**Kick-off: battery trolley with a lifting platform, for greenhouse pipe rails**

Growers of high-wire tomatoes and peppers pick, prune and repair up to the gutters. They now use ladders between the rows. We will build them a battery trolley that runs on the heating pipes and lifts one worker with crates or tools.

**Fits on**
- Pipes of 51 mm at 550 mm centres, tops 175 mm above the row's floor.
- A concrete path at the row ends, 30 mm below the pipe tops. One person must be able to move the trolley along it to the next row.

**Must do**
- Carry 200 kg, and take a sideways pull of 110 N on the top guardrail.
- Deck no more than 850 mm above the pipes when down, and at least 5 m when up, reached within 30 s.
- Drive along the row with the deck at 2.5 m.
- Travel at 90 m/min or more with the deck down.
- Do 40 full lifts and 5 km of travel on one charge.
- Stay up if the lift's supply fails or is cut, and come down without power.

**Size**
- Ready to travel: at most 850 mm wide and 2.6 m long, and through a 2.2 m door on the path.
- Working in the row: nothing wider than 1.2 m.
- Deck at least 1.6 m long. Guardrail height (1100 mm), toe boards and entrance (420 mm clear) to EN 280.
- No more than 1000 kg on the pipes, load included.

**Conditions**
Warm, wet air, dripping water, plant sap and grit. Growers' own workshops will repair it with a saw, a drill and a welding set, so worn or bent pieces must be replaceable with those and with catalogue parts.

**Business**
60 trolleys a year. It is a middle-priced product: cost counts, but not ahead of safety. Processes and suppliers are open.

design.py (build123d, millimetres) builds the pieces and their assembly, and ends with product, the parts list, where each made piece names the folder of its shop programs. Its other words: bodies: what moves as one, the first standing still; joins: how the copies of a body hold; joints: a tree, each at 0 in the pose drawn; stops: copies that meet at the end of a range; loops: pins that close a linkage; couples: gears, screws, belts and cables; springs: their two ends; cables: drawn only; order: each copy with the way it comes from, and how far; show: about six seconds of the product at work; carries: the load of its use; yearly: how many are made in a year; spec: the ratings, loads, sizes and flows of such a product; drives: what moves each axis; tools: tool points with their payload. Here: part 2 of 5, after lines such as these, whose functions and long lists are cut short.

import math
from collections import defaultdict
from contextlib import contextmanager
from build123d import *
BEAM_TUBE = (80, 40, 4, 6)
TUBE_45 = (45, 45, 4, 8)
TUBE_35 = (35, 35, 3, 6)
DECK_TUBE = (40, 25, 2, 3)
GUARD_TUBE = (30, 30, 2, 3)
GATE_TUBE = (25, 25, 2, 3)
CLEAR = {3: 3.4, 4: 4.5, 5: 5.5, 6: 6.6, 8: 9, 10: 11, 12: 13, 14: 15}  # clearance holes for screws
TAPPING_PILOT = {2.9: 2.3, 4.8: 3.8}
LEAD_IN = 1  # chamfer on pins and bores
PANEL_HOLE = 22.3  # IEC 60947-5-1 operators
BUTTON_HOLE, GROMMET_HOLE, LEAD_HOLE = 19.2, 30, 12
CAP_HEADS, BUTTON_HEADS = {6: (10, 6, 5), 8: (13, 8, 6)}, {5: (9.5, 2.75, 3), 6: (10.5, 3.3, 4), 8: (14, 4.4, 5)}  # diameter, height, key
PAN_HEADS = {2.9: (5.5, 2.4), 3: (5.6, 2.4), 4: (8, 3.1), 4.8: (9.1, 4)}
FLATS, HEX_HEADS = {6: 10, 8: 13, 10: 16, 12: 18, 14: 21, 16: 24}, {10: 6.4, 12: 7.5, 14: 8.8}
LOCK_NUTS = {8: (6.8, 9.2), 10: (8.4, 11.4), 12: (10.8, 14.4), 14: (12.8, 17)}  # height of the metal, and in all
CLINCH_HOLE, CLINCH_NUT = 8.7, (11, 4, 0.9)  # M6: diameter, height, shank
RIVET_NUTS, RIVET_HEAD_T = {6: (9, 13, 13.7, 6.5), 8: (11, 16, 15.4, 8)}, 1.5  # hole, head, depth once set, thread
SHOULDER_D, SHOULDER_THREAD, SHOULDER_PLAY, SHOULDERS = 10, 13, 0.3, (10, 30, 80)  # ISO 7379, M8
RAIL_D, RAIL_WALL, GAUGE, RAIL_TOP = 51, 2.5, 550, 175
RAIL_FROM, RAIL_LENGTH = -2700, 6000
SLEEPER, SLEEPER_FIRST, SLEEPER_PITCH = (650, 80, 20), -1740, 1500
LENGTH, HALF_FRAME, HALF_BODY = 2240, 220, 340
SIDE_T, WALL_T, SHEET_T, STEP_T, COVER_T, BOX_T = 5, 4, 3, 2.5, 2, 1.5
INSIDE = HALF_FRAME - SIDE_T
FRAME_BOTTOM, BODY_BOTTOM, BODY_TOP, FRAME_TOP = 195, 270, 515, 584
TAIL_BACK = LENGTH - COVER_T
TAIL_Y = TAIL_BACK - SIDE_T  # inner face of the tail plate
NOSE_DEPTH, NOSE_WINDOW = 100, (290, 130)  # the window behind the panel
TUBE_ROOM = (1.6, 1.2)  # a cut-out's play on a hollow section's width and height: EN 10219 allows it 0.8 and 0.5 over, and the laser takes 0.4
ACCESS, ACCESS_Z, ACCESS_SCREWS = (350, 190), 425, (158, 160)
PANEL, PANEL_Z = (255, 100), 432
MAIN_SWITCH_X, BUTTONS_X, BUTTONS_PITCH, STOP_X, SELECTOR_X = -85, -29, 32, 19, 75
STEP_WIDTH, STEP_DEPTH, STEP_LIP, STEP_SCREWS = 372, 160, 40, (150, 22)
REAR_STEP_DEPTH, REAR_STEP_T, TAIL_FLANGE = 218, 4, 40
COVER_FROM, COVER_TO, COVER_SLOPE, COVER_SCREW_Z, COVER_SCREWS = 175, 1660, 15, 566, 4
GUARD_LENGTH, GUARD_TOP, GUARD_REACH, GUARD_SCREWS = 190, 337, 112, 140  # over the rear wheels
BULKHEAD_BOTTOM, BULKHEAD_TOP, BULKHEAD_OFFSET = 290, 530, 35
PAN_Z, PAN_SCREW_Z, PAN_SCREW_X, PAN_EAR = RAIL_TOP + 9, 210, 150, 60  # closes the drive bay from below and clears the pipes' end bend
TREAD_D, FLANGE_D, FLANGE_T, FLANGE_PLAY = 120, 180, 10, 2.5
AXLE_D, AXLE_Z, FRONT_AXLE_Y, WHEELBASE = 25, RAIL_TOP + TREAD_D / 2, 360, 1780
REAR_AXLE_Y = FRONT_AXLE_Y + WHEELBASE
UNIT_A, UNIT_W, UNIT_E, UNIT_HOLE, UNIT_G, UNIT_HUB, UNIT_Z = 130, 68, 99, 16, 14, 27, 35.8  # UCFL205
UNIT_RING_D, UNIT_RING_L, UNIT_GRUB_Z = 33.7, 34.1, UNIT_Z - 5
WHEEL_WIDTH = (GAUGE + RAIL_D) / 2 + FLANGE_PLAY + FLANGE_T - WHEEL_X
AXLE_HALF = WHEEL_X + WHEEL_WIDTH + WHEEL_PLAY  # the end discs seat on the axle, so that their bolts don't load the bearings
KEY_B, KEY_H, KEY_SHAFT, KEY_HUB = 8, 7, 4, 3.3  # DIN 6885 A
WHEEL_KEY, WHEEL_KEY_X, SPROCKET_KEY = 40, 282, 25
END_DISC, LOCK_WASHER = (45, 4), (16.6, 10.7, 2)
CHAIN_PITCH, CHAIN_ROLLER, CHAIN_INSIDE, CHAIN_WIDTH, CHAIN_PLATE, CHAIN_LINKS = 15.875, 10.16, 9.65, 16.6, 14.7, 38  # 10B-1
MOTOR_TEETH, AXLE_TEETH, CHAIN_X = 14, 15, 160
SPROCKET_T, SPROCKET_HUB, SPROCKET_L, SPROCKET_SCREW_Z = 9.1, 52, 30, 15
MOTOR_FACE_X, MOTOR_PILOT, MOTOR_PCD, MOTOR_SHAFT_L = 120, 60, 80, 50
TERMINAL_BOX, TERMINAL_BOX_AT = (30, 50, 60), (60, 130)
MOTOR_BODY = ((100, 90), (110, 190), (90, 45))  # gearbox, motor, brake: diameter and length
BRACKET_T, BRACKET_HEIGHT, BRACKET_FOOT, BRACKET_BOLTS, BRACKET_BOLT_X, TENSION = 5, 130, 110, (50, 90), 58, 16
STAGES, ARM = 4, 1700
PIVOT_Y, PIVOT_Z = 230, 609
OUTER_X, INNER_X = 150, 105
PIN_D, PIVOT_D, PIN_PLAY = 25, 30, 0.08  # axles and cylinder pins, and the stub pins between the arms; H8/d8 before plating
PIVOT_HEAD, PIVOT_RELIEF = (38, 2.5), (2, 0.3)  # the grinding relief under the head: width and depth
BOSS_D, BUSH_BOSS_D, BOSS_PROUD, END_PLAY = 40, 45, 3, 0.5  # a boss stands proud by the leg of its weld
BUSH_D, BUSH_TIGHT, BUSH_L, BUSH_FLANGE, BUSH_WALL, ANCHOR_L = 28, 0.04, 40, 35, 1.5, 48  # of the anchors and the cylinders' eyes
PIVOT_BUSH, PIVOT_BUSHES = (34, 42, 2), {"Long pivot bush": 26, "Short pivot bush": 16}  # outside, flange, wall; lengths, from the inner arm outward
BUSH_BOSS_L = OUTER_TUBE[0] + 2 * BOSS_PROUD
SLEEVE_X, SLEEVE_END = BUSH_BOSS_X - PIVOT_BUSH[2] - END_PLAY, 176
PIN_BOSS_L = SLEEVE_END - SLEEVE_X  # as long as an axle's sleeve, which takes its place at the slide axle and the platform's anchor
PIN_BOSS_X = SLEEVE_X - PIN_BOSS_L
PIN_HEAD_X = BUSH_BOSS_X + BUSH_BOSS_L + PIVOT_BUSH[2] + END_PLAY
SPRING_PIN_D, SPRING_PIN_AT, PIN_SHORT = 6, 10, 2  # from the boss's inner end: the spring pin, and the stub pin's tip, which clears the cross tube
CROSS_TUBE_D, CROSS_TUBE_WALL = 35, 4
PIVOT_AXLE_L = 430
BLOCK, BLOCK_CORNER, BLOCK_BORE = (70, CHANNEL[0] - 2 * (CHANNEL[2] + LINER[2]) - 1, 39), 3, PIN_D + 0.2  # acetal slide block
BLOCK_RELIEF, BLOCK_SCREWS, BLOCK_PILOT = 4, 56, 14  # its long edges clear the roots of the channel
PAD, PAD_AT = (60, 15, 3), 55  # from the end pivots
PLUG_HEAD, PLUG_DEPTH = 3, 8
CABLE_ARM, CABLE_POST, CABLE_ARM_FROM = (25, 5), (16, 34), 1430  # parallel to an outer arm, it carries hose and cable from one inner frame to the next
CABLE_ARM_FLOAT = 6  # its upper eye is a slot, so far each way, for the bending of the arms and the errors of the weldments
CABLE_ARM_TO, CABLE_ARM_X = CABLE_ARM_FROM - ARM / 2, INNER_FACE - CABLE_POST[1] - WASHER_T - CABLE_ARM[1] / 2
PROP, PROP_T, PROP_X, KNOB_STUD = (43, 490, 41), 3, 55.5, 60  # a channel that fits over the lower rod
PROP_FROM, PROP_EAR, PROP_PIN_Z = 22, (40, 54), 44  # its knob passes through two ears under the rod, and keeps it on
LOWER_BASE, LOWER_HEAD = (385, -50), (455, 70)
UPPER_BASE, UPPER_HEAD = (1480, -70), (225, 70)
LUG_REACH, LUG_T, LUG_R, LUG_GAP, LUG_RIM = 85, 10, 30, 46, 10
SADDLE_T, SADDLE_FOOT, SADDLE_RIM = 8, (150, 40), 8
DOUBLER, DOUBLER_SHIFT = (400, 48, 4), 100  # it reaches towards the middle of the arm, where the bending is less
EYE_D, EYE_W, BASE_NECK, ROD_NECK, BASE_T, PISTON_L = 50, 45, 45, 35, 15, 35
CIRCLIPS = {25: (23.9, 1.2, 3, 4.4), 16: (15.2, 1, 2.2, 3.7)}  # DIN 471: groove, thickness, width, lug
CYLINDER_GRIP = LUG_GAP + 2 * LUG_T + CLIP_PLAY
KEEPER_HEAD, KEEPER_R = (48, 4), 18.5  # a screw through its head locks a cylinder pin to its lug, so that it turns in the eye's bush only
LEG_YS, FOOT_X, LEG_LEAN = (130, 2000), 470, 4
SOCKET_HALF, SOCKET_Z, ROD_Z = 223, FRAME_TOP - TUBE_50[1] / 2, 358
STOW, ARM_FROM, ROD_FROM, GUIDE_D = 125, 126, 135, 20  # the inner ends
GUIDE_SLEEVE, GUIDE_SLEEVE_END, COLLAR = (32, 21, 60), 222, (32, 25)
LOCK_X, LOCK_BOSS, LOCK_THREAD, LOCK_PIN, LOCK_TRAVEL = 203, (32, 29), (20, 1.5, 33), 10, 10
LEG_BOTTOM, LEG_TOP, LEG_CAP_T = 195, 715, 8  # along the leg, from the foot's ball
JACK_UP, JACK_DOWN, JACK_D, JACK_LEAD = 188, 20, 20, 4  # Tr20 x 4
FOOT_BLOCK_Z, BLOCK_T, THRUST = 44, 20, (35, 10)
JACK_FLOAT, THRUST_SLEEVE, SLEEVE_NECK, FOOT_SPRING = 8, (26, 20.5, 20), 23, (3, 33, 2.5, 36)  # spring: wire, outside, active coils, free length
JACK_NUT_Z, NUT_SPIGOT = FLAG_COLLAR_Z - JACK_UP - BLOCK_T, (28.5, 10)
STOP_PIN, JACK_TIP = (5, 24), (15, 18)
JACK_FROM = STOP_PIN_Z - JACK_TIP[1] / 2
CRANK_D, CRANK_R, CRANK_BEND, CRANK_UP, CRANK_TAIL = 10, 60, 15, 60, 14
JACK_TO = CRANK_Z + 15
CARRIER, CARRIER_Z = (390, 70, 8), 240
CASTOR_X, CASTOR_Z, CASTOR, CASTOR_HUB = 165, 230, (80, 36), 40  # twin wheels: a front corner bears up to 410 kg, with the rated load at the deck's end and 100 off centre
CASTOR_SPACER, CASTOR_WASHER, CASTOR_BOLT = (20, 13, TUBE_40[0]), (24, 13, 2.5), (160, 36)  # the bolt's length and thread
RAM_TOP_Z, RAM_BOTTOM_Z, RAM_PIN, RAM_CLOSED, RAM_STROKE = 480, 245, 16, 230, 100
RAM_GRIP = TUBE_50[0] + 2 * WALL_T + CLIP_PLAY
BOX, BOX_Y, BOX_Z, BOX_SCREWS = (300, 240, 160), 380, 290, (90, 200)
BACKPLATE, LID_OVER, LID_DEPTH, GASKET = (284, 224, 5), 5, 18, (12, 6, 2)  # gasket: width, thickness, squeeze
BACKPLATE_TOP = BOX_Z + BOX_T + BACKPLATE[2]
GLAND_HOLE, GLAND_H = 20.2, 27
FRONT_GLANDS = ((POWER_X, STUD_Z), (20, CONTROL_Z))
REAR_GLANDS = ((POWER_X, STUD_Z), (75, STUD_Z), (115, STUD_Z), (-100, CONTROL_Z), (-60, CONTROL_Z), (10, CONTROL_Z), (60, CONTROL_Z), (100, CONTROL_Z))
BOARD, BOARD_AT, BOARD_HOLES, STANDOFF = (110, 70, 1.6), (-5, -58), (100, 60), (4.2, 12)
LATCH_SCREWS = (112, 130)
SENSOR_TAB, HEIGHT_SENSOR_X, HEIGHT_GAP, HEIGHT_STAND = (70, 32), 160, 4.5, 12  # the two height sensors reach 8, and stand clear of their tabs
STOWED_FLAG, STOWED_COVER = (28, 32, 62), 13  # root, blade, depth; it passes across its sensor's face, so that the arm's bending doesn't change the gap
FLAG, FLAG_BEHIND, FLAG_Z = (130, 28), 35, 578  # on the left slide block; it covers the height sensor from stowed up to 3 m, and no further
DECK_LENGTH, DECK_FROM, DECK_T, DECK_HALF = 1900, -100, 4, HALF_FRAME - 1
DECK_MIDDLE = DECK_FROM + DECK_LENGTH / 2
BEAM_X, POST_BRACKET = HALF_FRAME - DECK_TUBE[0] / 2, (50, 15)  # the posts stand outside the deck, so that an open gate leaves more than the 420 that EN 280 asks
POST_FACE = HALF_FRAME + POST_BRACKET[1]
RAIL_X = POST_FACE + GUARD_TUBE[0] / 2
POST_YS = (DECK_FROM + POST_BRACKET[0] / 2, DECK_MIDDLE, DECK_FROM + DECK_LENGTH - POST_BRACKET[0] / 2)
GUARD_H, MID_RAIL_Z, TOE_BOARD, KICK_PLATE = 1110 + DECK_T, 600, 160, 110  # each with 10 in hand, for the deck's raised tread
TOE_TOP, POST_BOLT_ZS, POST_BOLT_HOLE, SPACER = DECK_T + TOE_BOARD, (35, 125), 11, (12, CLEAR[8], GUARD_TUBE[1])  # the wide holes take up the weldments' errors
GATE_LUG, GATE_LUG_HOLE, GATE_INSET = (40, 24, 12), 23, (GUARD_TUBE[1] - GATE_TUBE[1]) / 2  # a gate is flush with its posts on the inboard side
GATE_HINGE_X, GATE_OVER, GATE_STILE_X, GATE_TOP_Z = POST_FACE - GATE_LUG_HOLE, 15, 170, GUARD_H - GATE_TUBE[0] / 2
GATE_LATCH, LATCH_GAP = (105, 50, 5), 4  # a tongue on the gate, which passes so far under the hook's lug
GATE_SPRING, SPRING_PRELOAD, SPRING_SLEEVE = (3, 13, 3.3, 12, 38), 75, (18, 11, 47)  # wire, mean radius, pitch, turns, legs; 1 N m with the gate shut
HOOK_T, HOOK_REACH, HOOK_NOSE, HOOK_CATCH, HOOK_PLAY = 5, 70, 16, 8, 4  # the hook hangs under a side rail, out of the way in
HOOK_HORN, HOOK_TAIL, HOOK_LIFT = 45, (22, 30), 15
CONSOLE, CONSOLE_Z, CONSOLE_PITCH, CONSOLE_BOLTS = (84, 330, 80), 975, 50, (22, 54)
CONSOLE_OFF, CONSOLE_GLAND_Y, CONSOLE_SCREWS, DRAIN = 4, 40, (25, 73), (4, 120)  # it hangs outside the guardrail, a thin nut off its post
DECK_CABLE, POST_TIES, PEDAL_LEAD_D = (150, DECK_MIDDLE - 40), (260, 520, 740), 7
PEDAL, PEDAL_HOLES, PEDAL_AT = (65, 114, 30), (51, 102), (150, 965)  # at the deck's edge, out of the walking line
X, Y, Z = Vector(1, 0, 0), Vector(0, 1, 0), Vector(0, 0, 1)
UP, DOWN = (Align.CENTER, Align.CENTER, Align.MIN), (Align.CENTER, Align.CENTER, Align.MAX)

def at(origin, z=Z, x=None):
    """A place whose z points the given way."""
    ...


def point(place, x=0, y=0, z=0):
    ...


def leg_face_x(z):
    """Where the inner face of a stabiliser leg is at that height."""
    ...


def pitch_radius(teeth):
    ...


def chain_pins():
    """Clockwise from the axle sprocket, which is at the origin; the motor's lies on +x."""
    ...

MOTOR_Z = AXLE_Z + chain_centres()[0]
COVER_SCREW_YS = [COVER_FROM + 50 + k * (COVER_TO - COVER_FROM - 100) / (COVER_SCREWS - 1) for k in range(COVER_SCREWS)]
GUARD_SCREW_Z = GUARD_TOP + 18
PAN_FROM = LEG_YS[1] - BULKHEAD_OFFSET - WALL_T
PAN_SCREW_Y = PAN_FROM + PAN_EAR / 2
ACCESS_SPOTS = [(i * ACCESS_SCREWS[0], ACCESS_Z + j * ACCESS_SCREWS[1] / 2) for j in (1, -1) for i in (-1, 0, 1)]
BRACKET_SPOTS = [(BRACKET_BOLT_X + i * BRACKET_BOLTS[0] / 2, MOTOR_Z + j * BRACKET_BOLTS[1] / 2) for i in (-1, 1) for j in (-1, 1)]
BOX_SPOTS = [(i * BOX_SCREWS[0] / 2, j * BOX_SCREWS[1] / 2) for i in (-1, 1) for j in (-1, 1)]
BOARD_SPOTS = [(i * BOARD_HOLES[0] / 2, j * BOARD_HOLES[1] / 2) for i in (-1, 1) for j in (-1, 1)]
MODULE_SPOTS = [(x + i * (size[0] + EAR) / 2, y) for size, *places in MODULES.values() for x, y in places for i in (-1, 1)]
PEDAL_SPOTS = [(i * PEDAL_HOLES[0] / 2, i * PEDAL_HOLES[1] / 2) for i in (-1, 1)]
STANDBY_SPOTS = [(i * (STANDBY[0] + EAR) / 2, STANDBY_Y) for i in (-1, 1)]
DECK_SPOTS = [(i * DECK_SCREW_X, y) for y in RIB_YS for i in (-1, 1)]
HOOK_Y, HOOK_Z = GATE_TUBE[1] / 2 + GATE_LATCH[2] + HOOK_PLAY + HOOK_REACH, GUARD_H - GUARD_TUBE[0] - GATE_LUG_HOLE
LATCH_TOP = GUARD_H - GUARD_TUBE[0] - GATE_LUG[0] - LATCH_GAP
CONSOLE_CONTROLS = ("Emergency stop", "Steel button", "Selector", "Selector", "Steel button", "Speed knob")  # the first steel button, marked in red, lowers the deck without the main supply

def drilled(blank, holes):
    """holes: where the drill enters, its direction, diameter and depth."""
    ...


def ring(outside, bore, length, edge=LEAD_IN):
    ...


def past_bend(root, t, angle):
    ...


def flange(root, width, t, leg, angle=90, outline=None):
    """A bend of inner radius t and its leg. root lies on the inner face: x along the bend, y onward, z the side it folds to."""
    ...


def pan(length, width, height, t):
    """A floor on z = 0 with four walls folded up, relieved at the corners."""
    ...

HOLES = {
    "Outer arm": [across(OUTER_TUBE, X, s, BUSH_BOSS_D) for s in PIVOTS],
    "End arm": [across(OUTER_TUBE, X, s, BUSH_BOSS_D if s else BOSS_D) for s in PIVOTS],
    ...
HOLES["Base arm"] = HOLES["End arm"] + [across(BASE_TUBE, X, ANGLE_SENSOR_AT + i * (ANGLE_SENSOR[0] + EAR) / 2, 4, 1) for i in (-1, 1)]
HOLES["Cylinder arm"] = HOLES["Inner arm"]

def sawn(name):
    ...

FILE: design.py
def make_side_cover():
    """The skirt's outer face lies on z = 0, x along the trolley, y up; the rest folds inward along -z."""
    t, turn = COVER_T, math.radians(COVER_SLOPE)
    reach, flat = HALF_BODY - HALF_FRAME, COVER_TO - COVER_FROM - 4 * COVER_T
    top = BODY_TOP - 2 * t * math.tan((math.pi / 2 - turn) / 2)
    roof = (reach - t - 3 * t * (1 - math.sin(turn))) / math.cos(turn)
    eaves = at((0, top, -t), -Z, -X)
    ridge = past_bend(eaves, t, 90 - COVER_SLOPE) * Pos(0, roof, -t) * Rot(0, 180, 0)
    upstand = FRAME_TOP - 4 - point(past_bend(ridge, t, 90 - COVER_SLOPE)).Y
    tall, wall = (top - t - BODY_BOTTOM) / 2, reach - 2 * t
    with BuildPart() as cover:
        with Locations((0, BODY_BOTTOM, 0)):
            Box(flat, top - BODY_BOTTOM, t, align=(Align.CENTER, Align.MIN, Align.MAX))
        add(flange(eaves, flat - 2 * t, t, roof, 90 - COVER_SLOPE, [(-flat / 2 - 2 * t, 0), (flat / 2 + 2 * t, 0), (flat / 2 + 2 * t, roof), (-flat / 2 - 2 * t, roof)]))
        add(flange(ridge, flat + 4 * t, t, upstand, 90 - COVER_SLOPE))
        for side in (-1, 1):  # end walls, cut to the slope
            corners = [(-side * tall, 0), (side * (tall + t + 1), 0), (side * (tall + t + 1 + wall * math.tan(turn)), wall), (-side * tall, wall)]
            add(flange(at((side * flat / 2, BODY_BOTTOM + tall, -t), -Z, Y * side), 2 * tall, t, wall, outline=corners[::side]))
        with Locations(*[(y - (COVER_FROM + COVER_TO) / 2, COVER_SCREW_Z, -reach) for y in COVER_SCREW_YS]):
            Cylinder(CLEAR[5] / 2, t, align=UP, mode=Mode.SUBTRACT)
    return cover.part


def make_wheel_guard():
    """The top lies on z = 0; y runs outward from the side plate."""
    t = COVER_T
    with BuildPart() as guard:
        with Locations((0, 2 * t, 0)):
            Box(GUARD_LENGTH, GUARD_REACH - 4 * t, t, align=(Align.CENTER, Align.MIN, Align.MAX))
        add(flange(at((0, GUARD_REACH - 2 * t, -t), -Z, -X), GUARD_LENGTH, t, 120))
        add(flange(at((0, 2 * t, 0), Z, -X), GUARD_LENGTH, t, 28))
        with Locations(*[at((i * GUARD_SCREWS / 2, 0, GUARD_SCREW_Z - GUARD_TOP), Y) for i in (-1, 1)]):
            Cylinder(CLEAR[5] / 2, t, align=UP, mode=Mode.SUBTRACT)
    return guard.part


def make_drive_pan():
    """It guards the chain. The floor lies on z = 0; the front wall rises to the bulkhead, and the sides pass under the bearings."""
    t = BOX_T
    front, back, half = PAN_FROM + 2 * t, TAIL_BACK - t, HALF_FRAME - t
    screw_z, reach = PAN_SCREW_Z - PAN_Z, (back - front) / 2 - t
    ear, low = screw_z + 10 - 2 * t, AXLE_Z - UNIT_W / 2 - 2 - PAN_Z - 2 * t
    with BuildPart() as tray:
        with Locations((0, (front + back) / 2, 0)):
            Box(2 * half, back - front, t, align=UP)
        add(flange(at((0, front, t), Z, -X), 2 * INSIDE - 2, t, BULKHEAD_BOTTOM - 1 - PAN_Z - 2 * t))
        add(flange(Pos(0, back, t), 2 * (half - t), t, ear))
        for side in (-1, 1):
            corners = [(reach, 0), (reach, ear), (reach - PAN_EAR, ear), (reach - PAN_EAR - ear + low, low), (-reach, low), (-reach, 0)]
            add(flange(at((side * half, (front + back) / 2, t), Z, Y * -side), 2 * reach, t, ear, outline=[(side * x, y) for x, y in corners[::side]]))
        with Locations(*[at((side * HALF_FRAME, PAN_SCREW_Y, screw_z), X * side) for side in (-1, 1)], *[at((i * PAN_SCREW_X, back + t, screw_z), Y) for i in (-1, 1)]):
            Cylinder(CLEAR[5] / 2, t, align=UP, mode=Mode.SUBTRACT)
    return tray.part


def make_front_step():
    """Tread plate on z = 0; the lip's inner face lies on y = 0."""
    t = STEP_T
    with BuildPart() as plate:
        with BuildSketch() as outline:
            with Locations((0, t)):
                Rectangle(STEP_WIDTH, STEP_DEPTH - t, align=(Align.CENTER, Align.MIN))
            fillet(outline.vertices().group_by(Axis.Y)[-1], 5)
            with Locations(*[(i * STEP_SCREWS[0], NOSE_DEPTH - STEP_SCREWS[1]) for i in (-1, 1)]):
                Circle(CLEAR[6] / 2, mode=Mode.SUBTRACT)
        extrude(amount=t)
        add(flange(at((0, t, 0), -Z, X), STEP_WIDTH, t, STEP_LIP - 2 * t))
    return plate.part


def make_rear_step():
    """It lies on the side plates and the tail plate; y runs forward from the tail."""
    with BuildPart() as plate:
        with BuildSketch():
            RectangleRounded(2 * HALF_FRAME, REAR_STEP_DEPTH, 5, align=(Align.CENTER, Align.MIN))
            with Locations(*[(i * STEP_SCREWS[0], STEP_SCREWS[1] + SIDE_T) for i in (-1, 1)]):
                Circle(CLEAR[5] / 2, mode=Mode.SUBTRACT)
        extrude(amount=REAR_STEP_T)
    return plate.part


def control_holes():
    """Of the lower panel, x across and y up."""
    with BuildSketch() as holes:
        with Locations(*[(x, PANEL_Z) for x in (MAIN_SWITCH_X, STOP_X, SELECTOR_X)]):
            Circle(PANEL_HOLE / 2)
        with Locations(*[(BUTTONS_X, PANEL_Z + i * BUTTONS_PITCH / 2) for i in (-1, 1)]):
            Circle(BUTTON_HOLE / 2)
    return holes.sketch


def make_access_plate():
    with BuildPart() as plate:
        with BuildSketch():
            with Locations((0, ACCESS_Z)):
                RectangleRounded(*ACCESS, 8)
            with Locations(*ACCESS_SPOTS):
                Circle(CLEAR[6] / 2, mode=Mode.SUBTRACT)
            add(control_holes(), mode=Mode.SUBTRACT)
        extrude(amount=BOX_T)
    return plate.part


def make_panel_face():
    with BuildPart() as plate:
        with BuildSketch():
            with Locations((0, PANEL_Z)):
                RectangleRounded(*PANEL, 4)
            add(control_holes(), mode=Mode.SUBTRACT)
        extrude(amount=BOX_T)
    return plate.part


# ---------------------------------------------------------------- wheels and drive

def make_rail_wheel():
    """The face at the bearing lies on z = 0; the flange runs outside the pipe."""
    tread, rim, bore, face = TREAD_D / 2, FLANGE_D / 2, AXLE_D / 2, WHEEL_WIDTH - FLANGE_T
    with BuildPart() as wheel:
        with BuildSketch(Plane.XZ) as section:
            Polygon((bore, 0), (tread, 0), (tread, face), (rim, face), (rim, WHEEL_WIDTH), (bore, WHEEL_WIDTH), align=None)
            chamfer(section.vertices().group_by(Axis.X)[0], LEAD_IN)
            chamfer([v for v in section.vertices() if v.X > rim - 1 or (v.X > tread - 1 and v.Y < 1)], 2)
            fillet([v for v in section.vertices() if abs(v.X - tread) + abs(v.Y - face) < 0.1], 2)
        revolve(axis=Axis.Z)
        Box(bore + KEY_HUB, KEY_B, WHEEL_WIDTH, align=(Align.MIN, Align.CENTER, Align.MIN), mode=Mode.SUBTRACT)
    return wheel.part


def make_end_disc():
    """It seats on the axle's end, and keeps a wheel on."""
    return ring(END_DISC[0], CLEAR[10], END_DISC[1], 0)


WHEEL_KEYS = [(-WHEEL_KEY_X, WHEEL_KEY), (WHEEL_KEY_X, WHEEL_KEY)]
DRIVE_KEYS = WHEEL_KEYS + [(CHAIN_X - (SPROCKET_L - SPROCKET_T) / 2, SPROCKET_KEY)]


def axle(keys):
    """Along z, with its keyways on +x."""
    with BuildPart() as shaft:
        Cylinder(AXLE_D / 2 - 0.005, 2 * AXLE_HALF)  # h6
        chamfer(shaft.edges().filter_by(GeomType.CIRCLE), LEAD_IN)
        for z, length in keys:
            with BuildSketch(Plane((AXLE_D / 2 - KEY_SHAFT, 0, z), x_dir=Z, z_dir=X)):
                SlotOverall(length, KEY_B)
            extrude(amount=KEY_H, mode=Mode.SUBTRACT)
    return drilled(shaft.part, HOLES["Axle"])


def make_front_axle():
    return axle(WHEEL_KEYS)


def make_drive_axle():
    return axle(DRIVE_KEYS)


def make_motor_bracket():
    """The motor's face lies on z = 0 with its shaft at the origin; y runs to the tail plate."""
    t, reach = BRACKET_T, TAIL_Y - REAR_AXLE_Y
    with BuildPart() as bracket:
        with BuildSketch() as outline:
            with Locations((0, reach - 2 * t)):
                Rectangle(BRACKET_HEIGHT, reach - 2 * t + 60, align=(Align.CENTER, Align.MAX))
            fillet(outline.vertices().group_by(Axis.Y)[0], 25)
            Circle(MOTOR_PILOT / 2 + 0.1, mode=Mode.SUBTRACT)
            with PolarLocations(MOTOR_PCD / 2, 4, 45):
                Circle(CLEAR[8] / 2, mode=Mode.SUBTRACT)
        extrude(amount=t)
        add(flange(at((0, reach - 2 * t, 0), -Z, -X), BRACKET_HEIGHT, t, BRACKET_FOOT - t))
        with Locations(*[at((z - MOTOR_Z, reach, x - MOTOR_FACE_X), -Y) for x, z in BRACKET_SPOTS]):
            Cylinder(CLEAR[10] / 2, t, align=UP, mode=Mode.SUBTRACT)
    return bracket.part


def make_carrier_plate():
    """Two of these carry the axles of both pairs of transfer wheels, and are the clevis of their cylinder."""
    with BuildPart() as plate:
        with BuildSketch():
            with Locations((0, CARRIER_Z)):
                RectangleRounded(*CARRIER[:2], 20)
            with Locations((-CASTOR_X, CASTOR_Z), (CASTOR_X, CASTOR_Z)):
                Circle(12.2 / 2, mode=Mode.SUBTRACT)
            with Locations((0, RAM_BOTTOM_Z)):
                Circle(RAM_PIN / 2 + 0.1, mode=Mode.SUBTRACT)
        extrude(amount=CARRIER[2])
    return plate.part


def make_wheel_spacer():
    """Between the carrier plates, it lets the axle bolt clamp both wheels' sleeves."""
    return ring(*CASTOR_SPACER, 0)


def make_transfer_post():
    return sawn("Transfer post")


def make_post_guide():
    return sawn("Post guide")


# ---------------------------------------------------------------- scissors

def make_outer_arm():
    return sawn("Outer arm")


def make_end_arm():
    """An outer arm of the last stage, cut short at the platform."""
    return sawn("End arm")


def make_base_arm():
    """An outer arm of the first stage, cut short at the chassis."""
    return sawn("Base arm")


def make_cylinder_arm():
    """A thick-walled inner arm, of all stages but the third."""
    return sawn("Cylinder arm")


def make_inner_arm():
    return sawn("Inner arm")


def make_end_tube():
    return sawn("End tube")


def cross_tube(half):
    with BuildPart() as tube:
        Cylinder(CROSS_TUBE_D / 2, 2 * half)
        Cylinder(CROSS_TUBE_D / 2 - CROSS_TUBE_WALL, 2 * half, mode=Mode.SUBTRACT)
    return drilled(tube.part, HOLES["Cross tube"])


def make_inner_cross_tube():
    return cross_tube(PIN_BOSS_X)


def make_outer_cross_tube():
    return cross_tube(SLEEVE_X)


def make_bush_boss():
    return ring(BUSH_BOSS_D, PIVOT_BUSH[0], BUSH_BOSS_L, LEAD_IN / 2)


def make_anchor_boss():
    return ring(BOSS_D, BUSH_D, ANCHOR_L, LEAD_IN / 2)


def make_pin_boss():
    return drilled(ring(BOSS_D, PIVOT_D, PIN_BOSS_L, LEAD_IN / 2), HOLES["Pin boss"])


def make_axle_sleeve():
    return ring(BOSS_D, PIN_D, SLEEVE_END - SLEEVE_X, LEAD_IN / 2)


def headed_pin(diameter, length, head, grip=None):
    """The head stands on z = 0; a circlip's groove starts at the grip."""
    with BuildPart() as pin:
        Cylinder((diameter - PIN_PLAY) / 2, length, align=DOWN)
        chamfer(pin.edges().sort_by(Axis.Z)[0], LEAD_IN)
        Cylinder(head[0] / 2, head[1], align=UP)
        chamfer(pin.edges().sort_by(Axis.Z)[-1], LEAD_IN)
        if grip:
            groove, thickness = CIRCLIPS[diameter][:2]
            with BuildSketch(Plane.XY.offset(-grip)):
                Circle(diameter)
                Circle(groove / 2, mode=Mode.SUBTRACT)
            extrude(amount=-thickness - 0.1, mode=Mode.SUBTRACT)
    return pin.part


PINS = {  # diameter, length, head, grip
    "Pivot pin": (PIVOT_D, PIN_HEAD_X - PIN_BOSS_X - PIN_SHORT, PIVOT_HEAD, None),
    "Cylinder pin": (PIN_D, CYLINDER_GRIP + 5, KEEPER_HEAD, CYLINDER_GRIP),
    "Transfer pin": (RAM_PIN, RAM_GRIP + 4.5, (21, 3), RAM_GRIP),
}


def make_pivot_pin():
    width, depth = PIVOT_RELIEF
    with BuildPart() as pin:
        add(headed_pin(*PINS["Pivot pin"]))
        with BuildSketch():
            Circle(PIVOT_D)
            Circle(PIVOT_D / 2 - depth, mode=Mode.SUBTRACT)
        extrude(amount=-width, mode=Mode.SUBTRACT)
    return drilled(pin.part, HOLES["Grease way"] + HOLES["Pivot pin"])


def make_cylinder_pin():
    return drilled(headed_pin(*PINS["Cylinder pin"]), HOLES["Cylinder pin"])


def make_transfer_pin():
    return headed_pin(*PINS["Transfer pin"])


def make_pivot_axle():
    with BuildPart() as shaft:
        Cylinder((PIN_D - PIN_PLAY) / 2, PIVOT_AXLE_L)
        chamfer(shaft.edges().filter_by(GeomType.CIRCLE), LEAD_IN)
    return drilled(shaft.part, HOLES["Pivot axle"])


def make_slide_block():
    """The face towards the track's web lies on z = 0."""
    length, width, height = BLOCK
    with BuildPart() as block:
        Box(*BLOCK, align=UP)
        chamfer(block.edges().filter_by(Axis.Z), BLOCK_CORNER)
        with BuildSketch(Plane.YZ):
            with GridLocations(width, 0, 2, 1):
                RegularPolygon(BLOCK_RELIEF, 4)
        extrude(amount=length / 2, both=True, mode=Mode.SUBTRACT)
        Cylinder(BLOCK_BORE / 2, height, align=UP, mode=Mode.SUBTRACT)
        chamfer(block.edges().filter_by(GeomType.CIRCLE).sort_by(Axis.Z)[-1], LEAD_IN)
    return drilled(block.part, [((i * BLOCK_SCREWS / 2, 0, height), -Z, TAPPING_PILOT[4.8], BLOCK_PILOT) for i in (-1, 1)])


def make_height_flag():
    """Its back lies on z = 0, with the slide axle at the origin and y up; the vane folds inboard along +z."""
    (length, vane), t = FLAG, COVER_T
    low, front, half = FLAG_Z - PIVOT_Z + 2 * t, -FLAG_BEHIND - length, BLOCK[0] / 2
    with BuildPart() as flag:
        with BuildSketch():
            Polygon((front, low), (2 * t - FLAG_BEHIND, low), (2 * t - FLAG_BEHIND, low - 2 * t), (half, low - 2 * t), (half, 8), (-half, 8), (front, low + 10), align=None)
            with Locations((0, BOSS_D / 2)):
                SlotCenterToCenter(BOSS_D, BOSS_D + 2, rotation=90, mode=Mode.SUBTRACT)
            with GridLocations(BLOCK_SCREWS, 0, 2, 1):
                Circle(5.3 / 2, mode=Mode.SUBTRACT)
        extrude(amount=t)
        add(flange(at((front + length / 2, low, t), Z, -X), length, t, vane - 2 * t))
    return flag.part


def make_stowed_flag():
    """Its root lies on y = 0, under the left base arm; x points outboard."""
    (root, blade, depth), middle = STOWED_FLAG, HEIGHT_SENSOR_X - OUTER_X
    with BuildPart() as flag:
        with BuildSketch() as outline:
            Polygon((-root / 2, 0), (middle - blade / 2, -depth / 2), (middle - blade / 2, -depth), (middle + blade / 2, -depth), (middle + blade / 2, -depth / 2), (root / 2, 0), align=None)
            fillet(outline.vertices().group_by(Axis.Y)[0], 3)
        extrude(amount=WALL_T)
    return flag.part

def make_cable_arm():
    """The lower eye lies on -x, and the slot on +x."""
    eye = SHOULDER_D + SHOULDER_PLAY
    with BuildPart() as link:
        with BuildSketch():
            with Locations((CABLE_ARM_FLOAT / 2, 0)):
                SlotCenterToCenter(ARM / 2 + CABLE_ARM_FLOAT, CABLE_ARM[0])
            with Locations((-ARM / 4, 0)):
                Circle(eye / 2, mode=Mode.SUBTRACT)
            with Locations((ARM / 4, 0)):
                SlotCenterToCenter(2 * CABLE_ARM_FLOAT, eye, mode=Mode.SUBTRACT)
        extrude(amount=CABLE_ARM[1])
    return link.part


def make_cable_post():
    """Welded to an inner arm, it carries the pivot of a cable arm."""
    with BuildPart() as post:
        Cylinder(CABLE_POST[0] / 2, CABLE_POST[1], align=UP)
    return drilled(post.part, HOLES["Cable post"])


def make_outer_beam():
    return sawn("Outer beam")


def make_inner_beam():
    return sawn("Inner beam")


def make_cylinder_lug():
    """It is threaded on to its beam, which passes through the origin, and is welded while it bears on the beam's face on the eye's side."""
    tail = BEAM_TUBE[0] / 2 + TUBE_ROOM[0] + LUG_RIM
    with BuildPart() as lug:
        with BuildSketch() as outline:
            with Locations((-tail, 0)):
                Rectangle(tail + LUG_REACH, 2 * LUG_R, align=(Align.MIN, Align.CENTER))
            fillet(outline.vertices().group_by(Axis.X)[0], LUG_RIM + BEAM_TUBE[3])
            with Locations((LUG_REACH, 0)):
                Circle(LUG_R)
                Circle(PIN_D / 2, mode=Mode.SUBTRACT)
            with Locations((LUG_REACH + KEEPER_R, 0)):  # on the side of the eye that bears no load
                Circle(6 / 2, mode=Mode.SUBTRACT)
            with Locations((-TUBE_ROOM[0] / 2, 0)):
                RectangleRounded(BEAM_TUBE[0] + TUBE_ROOM[0], BEAM_TUBE[1] + TUBE_ROOM[1], BEAM_TUBE[3], mode=Mode.SUBTRACT)
        extrude(amount=LUG_T)
    return lug.part


def make_saddle():
    """It carries a cylinder beam off the line of the arm, which runs along x."""
    foot, half = SADDLE_FOOT[0] / 2, SADDLE_FOOT[1] / 2
    crown, top = BEAM_TUBE[0] / 2 + SADDLE_RIM, LOWER_HEAD[1] + BEAM_TUBE[1] / 2 + SADDLE_RIM
    with BuildPart() as saddle:
        with BuildSketch() as outline:
            Polygon((-foot, -half), (foot, -half), (foot, half), (crown, top), (-crown, top), (-foot, half), align=None)
            fillet(outline.vertices(), 8)
            with Locations((0, LOWER_HEAD[1])):
                Circle(5, mode=Mode.SUBTRACT)  # vents the beam
        extrude(amount=SADDLE_T)
    return saddle.part


def make_doubler():
    """It strengthens the arm and keeps the saddle clear of the next stage. x runs to the arm's middle; a hole takes a cable post or a plug weld."""
    with BuildPart() as plate:
        with BuildSketch():
            SlotOverall(*DOUBLER[:2])
            with Locations(*[(abs(post - eye[0]) + LUG_REACH - DOUBLER_SHIFT, 0) for post, eye in ((CABLE_ARM_TO, LOWER_HEAD), (CABLE_ARM_FROM, UPPER_BASE))]):
                Circle(CABLE_POST[0] / 2 + 0.1, mode=Mode.SUBTRACT)
        extrude(amount=DOUBLER[2])
    return plate.part


def make_separator():
    with BuildPart() as pad:
        with BuildSketch():
            RectangleRounded(*PAD[:2], 4)
        extrude(amount=PAD[2])
    return pad.part


def make_service_prop():
    """Laid over the lower rod, between barrel and eye, it holds the stack up for service. The web's outer face lies on z = 0."""
    (width, length, depth), t, (ear, tip) = PROP, PROP_T, PROP_EAR
    middle, half, leg = PROP_FROM + length / 2 - (LOWER_HEAD[0] - LUG_REACH), length / 2, depth - 2 * t
    outline = [(-half, 0), (half, 0), (half, leg), (ear / 2, leg), (ear / 4, tip - 2 * t), (-ear / 4, tip - 2 * t), (-ear / 2, leg), (-half, leg)]
    with BuildPart() as prop:
        with BuildSketch():
            with Locations((0, middle)):
                Rectangle(width - 4 * t, length)
            Circle(CLEAR[8] / 2, mode=Mode.SUBTRACT)
        extrude(amount=t)
        for side, hole in ((-1, CLEAR[8]), (1, 8)):
            add(flange(at((side * (width / 2 - 2 * t), middle, t), Z, Y * -side), length, t, leg, outline=outline))
            with Locations(at((side * width / 2, middle, PROP_PIN_Z), X * -side)):
                Cylinder(hole / 2, t, align=UP, mode=Mode.SUBTRACT)
        with Locations(at((0, middle - half - EYE_D / 2 + 4, depth / 2), X)):  # seats on the rod's eye
            Cylinder(EYE_D / 2, 2 * width, mode=Mode.SUBTRACT)
    return prop.part


# ---------------------------------------------------------------- stabilisers

def make_arm_socket():
    return sawn("Arm socket")


def make_lock_boss():
    return ring(LOCK_BOSS[0], LOCK_THREAD[0], LOCK_BOSS[1], LEAD_IN / 2)


def make_guide_sleeve():
    return ring(*GUIDE_SLEEVE)


def make_stabiliser_arm():
    return sawn("Stabiliser arm")


def make_guide_rod():
    with BuildPart() as rod:
        with Locations((0, 0, ROD_FROM)):
            Cylinder(GUIDE_D / 2, leg_face_x(ROD_Z) - ROD_FROM + GUIDE_D, align=UP)
        split(bisect_by=Plane(Pos(0, 0, leg_face_x(ROD_Z)) * Rot(0, LEG_LEAN, 0)), keep=Keep.BOTTOM)
    return drilled(rod.part, HOLES["Guide rod"])


def make_collar():
    """The stop on a guide rod; on a jack screw, the thrust collar and the one that its sensor sees."""
    return drilled(ring(COLLAR[0], GUIDE_D + 0.1, COLLAR[1], LEAD_IN / 2), HOLES["Collar"])


def make_leg():
    return sawn("Leg")


def make_leg_cap():
    with BuildPart() as cap:
        with BuildSketch():
            RectangleRounded(*TUBE_45[:2], TUBE_45[3])
            Circle(SLEEVE_NECK / 2 + 0.2, mode=Mode.SUBTRACT)
        extrude(amount=LEG_CAP_T)
    return cap.part


def make_inner_leg():
    return sawn("Inner leg")


def make_jack_nut():
    """Round, so that it clears the corners of the leg; its spigot centres it in the inner leg. Its thread is Tr20 x 4 7H to DIN 103, 20.5 at the root."""
    return stepped((NUT_SPIGOT[0], -NUT_SPIGOT[1], 0), (TUBE_35[0], 0, BLOCK_T), bore=JACK_D)


def make_foot_block():
    return drilled(stepped((TUBE_35[0], 0, BLOCK_T)), HOLES["Foot block"])


def make_thrust_sleeve():
    """Inside the spring, its shoulder takes the foot's load from the bearing to the leg's cap. Its neck slides in the cap, and carries the crank's washer."""
    outside, bore, shoulder = THRUST_SLEEVE
    with BuildPart() as sleeve:
        add(stepped((outside, 0, shoulder), (SLEEVE_NECK, shoulder, shoulder + LEG_CAP_T + JACK_FLOAT), bore=bore))
        chamfer(sleeve.edges().group_by(Axis.Z)[-1].sort_by(SortBy.RADIUS)[-1], 0.3)
    return sleeve.part


def make_foot_spring():
    wire, outside = FOOT_SPRING[:2]
    return ring(outside, outside - 2 * wire, THRUST_SLEEVE[2], 0)


def make_jack_screw():
    with BuildPart() as screw:
        with Locations((0, 0, JACK_FROM)):
            Cylinder(JACK_TIP[0] / 2, JACK_TIP[1], align=UP)
        with Locations((0, 0, JACK_TO)):
            Cylinder(JACK_D / 2, JACK_TO - JACK_FROM - JACK_TIP[1], align=DOWN)
        rims = screw.edges().filter_by(GeomType.CIRCLE).group_by(Axis.Z)
        chamfer(rims[0] + rims[-1], LEAD_IN)
        chamfer(screw.edges().filter_by(GeomType.CIRCLE).filter_by(lambda e: abs(e.radius - JACK_D / 2) < 0.01).sort_by(Axis.Z)[0], 2)
    return drilled(screw.part, HOLES["Jack screw"])


def make_crank():
    """It passes through the jack screw along y and turns up as the handle."""
    with BuildPart() as crank:
        with BuildLine():
            FilletPolyline((0, -CRANK_TAIL, 0), (0, CRANK_R, 0), (0, CRANK_R, CRANK_UP), radius=CRANK_BEND)
        with BuildSketch(Plane.XZ.offset(CRANK_TAIL)):
            Circle(CRANK_D / 2)
        sweep()
    return crank.part


# ---------------------------------------------------------------- platform

def make_deck_beam():
    return sawn("Deck beam")


def make_deck_rib():
    return sawn("Deck rib")


def make_post_bracket():
    """Welded to the side of a deck beam, it has a post bolted to its outer face and the toe board to its inner one. The beam's top lies on z = 0."""
    with BuildPart() as bar:
        with BuildSketch(Plane.XY.offset(-DECK_TUBE[1])):
            Rectangle(*POST_BRACKET)
        extrude(amount=DECK_TUBE[1] + TOE_TOP)
    return drilled(bar.part, HOLES["Post bracket"])


def make_deck():
    with BuildPart() as deck:
        with BuildSketch():
            with Locations((0, DECK_MIDDLE)):
                Rectangle(2 * DECK_HALF, DECK_LENGTH - 2)
            with Locations(*DECK_SPOTS):
                Circle(5.3 / 2, mode=Mode.SUBTRACT)
            with Locations(*[(PEDAL_AT[0] + x, PEDAL_AT[1] + y) for x, y in PEDAL_SPOTS]):
                Circle(4 / 2, mode=Mode.SUBTRACT)
            with Locations(DECK_CABLE):
                Circle(GROMMET_HOLE / 2, mode=Mode.SUBTRACT)
        extrude(amount=DECK_T)
    return deck.part


def make_toe_board():
    with BuildPart() as board:
        with BuildSketch():
            with Locations((0, TOE_TOP - TOE_BOARD / 2)):
                RectangleRounded(DECK_LENGTH - 2, TOE_BOARD, 8)
            with Locations(*[(y - DECK_MIDDLE, z) for y in POST_YS for z in POST_BOLT_ZS]):
                Circle(POST_BOLT_HOLE / 2, mode=Mode.SUBTRACT)
        extrude(amount=COVER_T)
    return board.part


def make_kick_plate():
    """The toe guard under a gate."""
    with BuildPart() as plate:
        with BuildSketch():
            RectangleRounded(2 * POST_FACE, DECK_T + KICK_PLATE, 4, align=(Align.CENTER, Align.MIN))
        extrude(amount=SHEET_T)
    return plate.part


def make_end_post():
    return sawn("End post")


def make_middle_post():
    return sawn("Middle post")


def make_spacer():
    """Welded through a post, so that its bolt doesn't crush the tube."""
    return ring(*SPACER, 0)


def make_top_rail():
    return sawn("Top rail")


def make_knee_rail():
    return sawn("Knee rail")


def make_gate_rail():
    return sawn("Gate rail")


def make_gate_stile():
    return sawn("Gate stile")


def make_gate_lug():
    with BuildPart() as lug:
        with BuildSketch() as outline:
            Rectangle(*GATE_LUG[:2], align=(Align.MIN, Align.CENTER))
            fillet(outline.vertices().group_by(Axis.X)[-1], 8)
            with Locations((GATE_LUG_HOLE, 0)):
                Circle(8 / 2, mode=Mode.SUBTRACT)
        extrude(amount=GATE_LUG[2])
    return lug.part


def make_gate_latch():
    """Welded to the gate's free stile, it strikes the inboard face of the post, so that the gate can't swing out."""
    with BuildPart() as tongue:
        with BuildSketch():
            RectangleRounded(*GATE_LATCH[:2], 5)
        extrude(amount=GATE_LATCH[2])
    return tongue.part


def make_latch_hook():
    """It turns about the origin, and x points inboard. The gate's tongue lifts it by its underside, and it drops behind the tongue. Its tail rests on the side rail, and its horn meets the rail when it is lifted."""
    hub, rail, low = GATE_LUG[1] / 2, GATE_LUG_HOLE, LATCH_TOP - HOOK_CATCH - HOOK_Z
    horn = Vector(-HOOK_HORN, rail).rotate(Axis.Z, HOOK_LIFT)
    with BuildPart() as hook:
        with BuildSketch():
            Polygon((-HOOK_REACH, low), (0, -hub / 2), (HOOK_TAIL[1], hub), (HOOK_TAIL[1], rail), (HOOK_TAIL[0], rail), (0, hub / 2), (horn.X, horn.Y), (-HOOK_REACH, low + HOOK_NOSE), align=None)
            Circle(hub)
            Circle((SHOULDER_D + SHOULDER_PLAY) / 2, mode=Mode.SUBTRACT)
        extrude(amount=HOOK_T)
    return hook.part


def spring_leaves(x, tube, way):
    """The angle at which a leg leaves the gate spring, to bear on the nearer inboard corner of the upright at x."""
    wire, radius = GATE_SPRING[:2]
    corner = Vector(x - GATE_HINGE_X + way * (tube[0] / 2 - tube[3]), GATE_TUBE[1] / 2 - tube[3])
    return math.degrees(math.atan2(corner.Y, corner.X) + way * math.acos((radius + tube[3] + wire / 2) / corner.length))


SPRING_FROM = spring_leaves(GATE_STILE_X, GATE_TUBE, 1)
SPRING_WRAP = 360 * GATE_SPRING[3] + (spring_leaves(RAIL_X, GUARD_TUBE, -1) - SPRING_FROM) % 360


def spring_leg(end):
    """Root and tip of the lower leg (0), which bears on the gate's stile, or of the upper (1), which bears on the post."""
    wire, radius, pitch, _, leg = GATE_SPRING
    turn, lift = SPRING_FROM + end * SPRING_WRAP, wire / 2 + end * pitch * SPRING_WRAP / 360
    root = Vector(radius, 0, lift).rotate(Axis.Z, turn)
    return root, root + Y.rotate(Axis.Z, turn) * leg * (2 * end - 1)


def make_gate_spring():
    """It stands on z = 0, and winds tighter as the gate opens."""
    wire, radius, pitch = GATE_SPRING[:3]
    with BuildPart() as spring:
        with BuildLine() as path:
            Line(*spring_leg(0)[::-1])
            for turn in range(0, math.ceil(SPRING_WRAP), 360):
                add(Pos(0, 0, wire / 2 + pitch * turn / 360) * Rot(0, 0, SPRING_FROM) * Edge.make_helix(pitch, pitch * min(1, (SPRING_WRAP - turn) / 360), radius))
            Line(*spring_leg(1))
        with BuildSketch(Plane(spring_leg(0)[1], z_dir=spring_leg(0)[0] - spring_leg(0)[1])):
            Circle(wire / 2)
        sweep(path=path.wire())
    return spring.part


def make_spring_sleeve():
    """The arbor of a gate spring."""
    return ring(*SPRING_SLEEVE, 0)


# ---------------------------------------------------------------- electrical housings

def make_electrical_box():
    holes = [((x, y, 0), Z, CLEAR[5], BOX_T) for x, y in BOX_SPOTS]
    for side, glands in ((-1, FRONT_GLANDS), (1, REAR_GLANDS)):
        holes += [((x, side * BOX[1] / 2, BACKPLATE_TOP - BOX_Z + z), Y * -side, GLAND_HOLE, BOX_T) for x, z in glands]
        holes += [((side * BOX[0] / 2, 0, z), X * -side, TAPPING_PILOT[2.9], BOX_T) for z in LATCH_SCREWS]
    return drilled(pan(*BOX, BOX_T), holes)


def lid(box):
    return pan(box[0] + LID_OVER, box[1] + LID_OVER, LID_DEPTH, BOX_T)


def gasket(box):
    with BuildPart() as seal:
        with BuildSketch():
            RectangleRounded(*[size + LID_OVER - 2 * BOX_T - 0.5 for size in box[:2]], 1)
            RectangleRounded(*[size - 2 * GASKET[0] for size in box[:2]], 4, mode=Mode.SUBTRACT)
        extrude(amount=GASKET[1])
    return seal.part


def make_box_lid():
    return lid(BOX)


def make_lid_gasket():
    return gasket(BOX)


def make_backplate():
    with BuildPart() as plate:
        with BuildSketch():
            RectangleRounded(*BACKPLATE[:2], 6)
            with Locations(*BOX_SPOTS):
                Circle(5 / 2, mode=Mode.SUBTRACT)
            with Locations(*MODULE_SPOTS):
                Circle(4 / 2, mode=Mode.SUBTRACT)
            with Locations(*[(BOARD_AT[0] + x, BOARD_AT[1] + y) for x, y in BOARD_SPOTS]):
                Circle(STANDOFF[0] / 2, mode=Mode.SUBTRACT)
        extrude(amount=BACKPLATE[2])
    return plate.part


def make_relay_board():
    with BuildPart() as board:
        with BuildSketch():
            Rectangle(*BOARD[:2])
            with Locations(*BOARD_SPOTS):
                Circle(3.2 / 2, mode=Mode.SUBTRACT)
        extrude(amount=BOARD[2])
    return board.part


LID_RISE = GASKET[1] - GASKET[2] + BOX_T  # from the rim of a box to the top of its lid


def make_console():
    holes = [((CONSOLE[0] / 2, 0, z), -X, CLEAR[8], BOX_T) for z in CONSOLE_BOLTS] + [(Y * DRAIN[1], Z, DRAIN[0], BOX_T)]
    holes += [((0, side * CONSOLE_GLAND_Y, 0), Z, GLAND_HOLE, BOX_T) for side in (-1, 1)]
    holes += [((x, y, 0), Z, TAPPING_PILOT[2.9], BOX_T) for x, y in STANDBY_SPOTS]
    holes += [((i * CONSOLE_SCREWS[0], side * CONSOLE[1] / 2, CONSOLE_SCREWS[1]), Y * -side, TAPPING_PILOT[2.9], BOX_T) for side in (-1, 1) for i in (-1, 1)]
    return drilled(pan(*CONSOLE, BOX_T), holes)


def make_console_lid():
    """Its top lies on z = 0, and its skirt overlaps the console all round."""
    holes = [(Y * (k - 2.5) * CONSOLE_PITCH, Z, BUTTON_HOLE if control == "Steel button" else PANEL_HOLE, BOX_T) for k, control in enumerate(CONSOLE_CONTROLS)]
    holes += [((i * CONSOLE_SCREWS[0], side * (CONSOLE[1] + LID_OVER) / 2, CONSOLE[2] + LID_RISE - CONSOLE_SCREWS[1]), Y * -side, CLEAR[3], BOX_T) for side in (-1, 1) for i in (-1, 1)]
    return drilled(lid(CONSOLE), holes)


def make_console_gasket():
    return gasket(CONSOLE)


# ---------------------------------------------------------------- standard parts

def stepped(*steps, bore=0):
    """Along z; each step is a diameter, from and to. A negative diameter is a hexagon of that size across flats."""
    with BuildPart() as piece:
        for diameter, start, end in steps:
            with BuildSketch(Plane.XY.offset(start)):
                if diameter > 0:
                    Circle(diameter / 2)
                else:
                    RegularPolygon(-diameter / 2, 6, major_radius=False)
                if bore:
                    Circle(bore / 2, mode=Mode.SUBTRACT)
            extrude(amount=end - start)
    return piece.part


def socket_screw(d, length, head, height, key, rounding):
    with BuildPart() as screw:
        add(stepped((d, -length, 0), (head, 0, height)))
        fillet(screw.edges().filter_by(GeomType.CIRCLE).sort_by(Axis.Z)[-1], rounding)
        with BuildSketch(Plane.XY.offset(height)):
            RegularPolygon(key / 2, 6, major_radius=False)
        extrude(amount=-0.55 * height, mode=Mode.SUBTRACT)
    return screw.part


def make_cap_screw(d, length):
    return socket_screw(d, length, *CAP_HEADS[d], 0.6)


def make_button_screw(d, length):
    return socket_screw(d, length, *BUTTON_HEADS[d], 0.8 * BUTTON_HEADS[d][1])


def make_pan_screw(d, length):
    head, height = PAN_HEADS[d]
    with BuildPart() as screw:
        add(stepped((d, -length, 0), (head, 0, height)))
        fillet(screw.edges().filter_by(GeomType.CIRCLE).sort_by(Axis.Z)[-1], height / 2)
        with Locations(Pos(0, 0, height), Pos(0, 0, height) * Rot(0, 0, 90)):
            Box(head / 2, d / 5, height, mode=Mode.SUBTRACT)
    return screw.part


def make_bolt(d, length):
    return stepped((d, -length, 0), (-FLATS[d], 0, HEX_HEADS[d]))


def make_lock_nut(d):
    metal, height = LOCK_NUTS[d]
    return stepped((-FLATS[d], 0, metal), (0.9 * FLATS[d], metal, height), bore=d)


def make_thin_nut(d):
    return stepped((-FLATS[d], 0, d / 2), bore=d)


def make_clinch_nut():
    diameter, height, shank = CLINCH_NUT
    return stepped((CLINCH_HOLE, -shank, 0), (diameter, 0, height), bore=6)


def make_rivet_nut(d):
    hole, head, depth, thread = RIVET_NUTS[d]  # at its set length, without the fold behind the wall
    return drilled(stepped((hole, -depth, 0), (head, 0, RIVET_HEAD_T), bore=d), [(Z * RIVET_HEAD_T, -Z, 1.15 * d, RIVET_HEAD_T + depth - thread)])


def make_washer(outside, bore, thickness):
    return ring(outside, bore, thickness, 0)


def make_set_screw(length):
    with BuildPart() as screw:
        Cylinder(3, length, align=DOWN)
        with BuildSketch():
            RegularPolygon(1.5, 6, major_radius=False)
        extrude(amount=-3.5, mode=Mode.SUBTRACT)
    return screw.part


def make_shoulder_screw(length):
    """The shoulder seats on z = 0."""
    with BuildPart() as screw:
        add(stepped((8, -SHOULDER_THREAD, 0), (SHOULDER_D - 0.02, 0, length), (16, length, length + 7)))
        with BuildSketch(Plane.XY.offset(length + 7)):
            RegularPolygon(2.5, 6, major_radius=False)
        extrude(amount=-4, mode=Mode.SUBTRACT)
    return screw.part


def make_spring_pin(d, length):
    with BuildPart() as pin:
        Cylinder(d / 2, length)
        Cylinder(0.3 * d, length, mode=Mode.SUBTRACT)
        Box(d, d / 8, length, align=(Align.MIN, Align.CENTER, Align.CENTER), mode=Mode.SUBTRACT)
    return pin.part


def make_circlip(d):
    groove, thickness, width, lug = CIRCLIPS[d]
    with BuildPart() as clip:
        with BuildSketch():
            Circle(groove / 2 + width)
            with Locations((groove / 2, 0)):
                RectangleRounded(2 * lug, 2.6 * lug, lug / 3)
            with Locations((groove / 2 + lug / 2, -0.7 * lug), (groove / 2 + lug / 2, 0.7 * lug)):
                Circle(lug / 4.5, mode=Mode.SUBTRACT)
            Circle(groove / 2, mode=Mode.SUBTRACT)
            Rectangle(d, lug / 3, align=(Align.MIN, Align.CENTER), mode=Mode.SUBTRACT)
        extrude(amount=thickness)
    return clip.part


def make_key(length):
    with BuildPart() as key:
        with BuildSketch():
            SlotOverall(length, KEY_B)
        extrude(amount=KEY_H)
    return key.part


def make_bush():
    return stepped((BUSH_FLANGE, -BUSH_WALL, 0), (BUSH_D + BUSH_TIGHT, 0, BUSH_L - BUSH_WALL), bore=PIN_D)


def make_pivot_bush(name):
    (outside, collar, wall), length = PIVOT_BUSH, PIVOT_BUSHES[name]
    return stepped((collar, -wall, 0), (outside + BUSH_TIGHT, 0, length - wall), bore=PIVOT_D)


def make_eye_bush():
    return ring(BUSH_D + BUSH_TIGHT, PIN_D, BUSH_L, 0)


def make_grease_nipple():
    """Its taper thread is tight with the hexagon just clear of z = 0."""
    with BuildPart() as nipple:
        add(stepped((6, -TUBE_45[2], 1.5), (-7, 1.5, 4.5), (4, 4.5, 8)))
        with Locations((0, 0, 9)):
            Sphere(6.5 / 2)
    return nipple.part


def make_tube_plug(section):
    width, height, wall, radius = section
    with BuildPart() as plug:
        with BuildSketch():
            RectangleRounded(width, height, radius)
        extrude(amount=PLUG_HEAD)
        with BuildSketch():
            RectangleRounded(width - 2 * wall, height - 2 * wall, radius - wall)
            Rectangle(width - 2 * wall - 4, height - 2 * wall - 4, mode=Mode.SUBTRACT)
        extrude(amount=-PLUG_DEPTH)
    return plug.part


# ---------------------------------------------------------------- the greenhouse's track

def make_rail_pipe():
    return ring(RAIL_D, RAIL_D - 2 * RAIL_WALL, RAIL_LENGTH, 0)


def make_rail_support():
    centre = RAIL_TOP - RAIL_D / 2
    with BuildPart() as support:
        Box(*SLEEPER, align=UP)
        with GridLocations(GAUGE, 0, 2, 1):
            Box(44, 30, centre - 10, align=UP)
        with Locations(*[at((side * GAUGE / 2, 0, centre), Y) for side in (-1, 1)]):
            Cylinder(RAIL_D / 2, SLEEPER[1], mode=Mode.SUBTRACT)
    return support.part


# ---------------------------------------------------------------- bought drive parts

def make_bearing_housing():
    with BuildPart() as housing:
        with BuildSketch():
            Circle(UNIT_W / 2)
            with GridLocations(UNIT_E, 0, 2, 1):
                Circle((UNIT_A - UNIT_E) / 2)
            make_hull()
        extrude(amount=UNIT_G)
        with Locations((0, 0, UNIT_G)):
            Cone(UNIT_W / 2 - 2, UNIT_W / 2 - 3, UNIT_HUB - UNIT_G, align=UP)
        with Locations(at((0, 0, (UNIT_G + UNIT_HUB) / 2), Y)):  # grease nipple
            Cylinder(3.5, UNIT_W / 2 + 6, align=UP)
        Cylinder(UNIT_RING_D / 2 + 0.05, UNIT_HUB, align=UP, mode=Mode.SUBTRACT)
        with GridLocations(UNIT_E, 0, 2, 1):
            Cylinder(UNIT_HOLE / 2, UNIT_G, align=UP, mode=Mode.SUBTRACT)
    return housing.part


GRUB_WAYS = [Y.rotate(Axis.Z, turn) for turn in (-60, 60)]


def make_bearing_ring():
    return drilled(stepped((UNIT_RING_D, UNIT_Z - UNIT_RING_L, UNIT_Z), bore=AXLE_D), [(Z * UNIT_GRUB_Z, way, 6, UNIT_RING_D) for way in GRUB_WAYS])


def sprocket(teeth):
    """The teeth are centred on z = 0; a gap, the keyway and the set screw lie on +x."""
    pitch, seat = pitch_radius(teeth), 0.51 * CHAIN_ROLLER
    with BuildPart() as wheel:
        with BuildSketch(Plane.XY.offset(-SPROCKET_T / 2)):
            Circle(pitch + 3.5)
            with PolarLocations(pitch, teeth):
                Circle(seat, mode=Mode.SUBTRACT)
                Polygon((-seat / 2, -0.866 * seat), (8, -0.866 * seat - 6), (8, 0.866 * seat + 6), (-seat / 2, 0.866 * seat), align=None, mode=Mode.SUBTRACT)
        extrude(amount=SPROCKET_T)
        Cylinder(SPROCKET_HUB / 2, SPROCKET_L - SPROCKET_T / 2, align=UP)
        Cylinder(AXLE_D / 2, 2 * SPROCKET_L, mode=Mode.SUBTRACT)
        Box(AXLE_D / 2 + KEY_HUB, KEY_B, 2 * SPROCKET_L, align=(Align.MIN, Align.CENTER, Align.CENTER), mode=Mode.SUBTRACT)
    return drilled(wheel.part, [(Z * SPROCKET_SCREW_Z, X, 6, SPROCKET_HUB)])


def make_axle_sprocket():
    return sprocket(AXLE_TEETH)


def make_motor_sprocket():
    return sprocket(MOTOR_TEETH)


def make_chain():
    pins, plate = chain_pins(), (CHAIN_WIDTH - CHAIN_INSIDE) / 4
    with BuildPart() as chain:
        with Locations(*pins):
            Cylinder(CHAIN_ROLLER / 2, CHAIN_WIDTH - 1)
        for outer in (0, 1):
            with BuildSketch(*[Plane.XY.offset(side * (CHAIN_INSIDE / 2 + (outer + 0.5) * plate)) for side in (-1, 1)]):
                for k in range(outer, CHAIN_LINKS, 2):
                    SlotCenterPoint((pins[k] + pins[k - 1]) / 2, pins[k], CHAIN_PLATE - outer)
            extrude(amount=plate / 2, both=True)
    return chain.part


MOTOR_SPOTS = [(X * MOTOR_PCD / 2).rotate(Axis.Z, 45 + 90 * k) for k in range(4)]


def make_gearmotor():
    """The flange lies on z = 0; behind it gearbox, motor and brake."""
    with BuildPart() as motor:
        Cylinder(MOTOR_PILOT / 2, 3, align=UP)
        z = 0
        for diameter, length in MOTOR_BODY:
            with Locations((0, 0, z)):
                Cylinder(diameter / 2, length, align=DOWN)
            z -= length
        chamfer(motor.edges().filter_by(GeomType.CIRCLE).sort_by(Axis.Z)[0], 4)
        with Locations((-TERMINAL_BOX_AT[0], 0, -TERMINAL_BOX_AT[1])):
            Box(*TERMINAL_BOX)
    return drilled(motor.part, [(Z * 3, -Z, AXLE_D + 0.1, 43)] + [(spot, -Z, 8, 18) for spot in MOTOR_SPOTS])


def make_gearmotor_shaft():
    with BuildPart() as shaft:
        add(stepped((AXLE_D - 0.01, -39.5, MOTOR_SHAFT_L)))
        with BuildSketch(Plane((AXLE_D / 2 - KEY_SHAFT, 0, DRIVE_KEYS[-1][0] - MOTOR_FACE_X), x_dir=Z, z_dir=X)):
            SlotOverall(SPROCKET_KEY, KEY_B)
        extrude(amount=KEY_H, mode=Mode.SUBTRACT)
    return shaft.part


def make_castor_tyre():
    with BuildPart() as tyre:
        Cylinder(CASTOR[0] / 2, CASTOR[1])
        fillet(tyre.edges().filter_by(GeomType.CIRCLE), 4)
        Cylinder(CASTOR[0] / 2 - 9, CASTOR[1], mode=Mode.SUBTRACT)
    return tyre.part


def make_castor_hub():
    return stepped((CASTOR[0] - 18, -CASTOR[1] / 2, CASTOR[1] / 2), bore=18.1)


def make_castor_sleeve():
    return stepped((18, -CASTOR_HUB / 2, CASTOR_HUB / 2), bore=12.1)


# ---------------------------------------------------------------- hydraulics: x runs from the base eye to the rod's

def barrel(eye, hole, outside, start, end, bore, room, rod):
    """eye: diameter and width; room: where the piston's travel begins and ends."""
    with BuildPart() as body:
        with Locations(at((0, 0, 0), Y)):
            Cylinder(eye[0] / 2, eye[1])
        with Locations(at((0, 0, 0), X)):
            Cylinder(0.3 * outside, start, align=UP)
            add(stepped((outside, start, end)))
    return drilled(body.part, [(Y * -eye[1], Y, hole, 2 * eye[1]), (X * room[0], X, bore, room[1] - room[0]), (X * room[1], X, rod + 0.1, end - room[1])])


def piston_rod(eye, hole, rod, bore, piston, length):
    """Drawn closed; piston: where it starts, and its length."""
    with BuildPart() as body:
        with Locations(at((0, 0, 0), X)):
            add(stepped((bore - 0.1, piston[0], sum(piston)), (rod, sum(piston), length)))
        with Locations(at((length, 0, 0), Y)):
            Cylinder(eye[0] / 2, eye[1])
    return drilled(body.part, [((length, -eye[1], 0), Y, hole, 2 * eye[1])])


LIFT_PISTON = (BASE_NECK + BASE_T, PISTON_L)
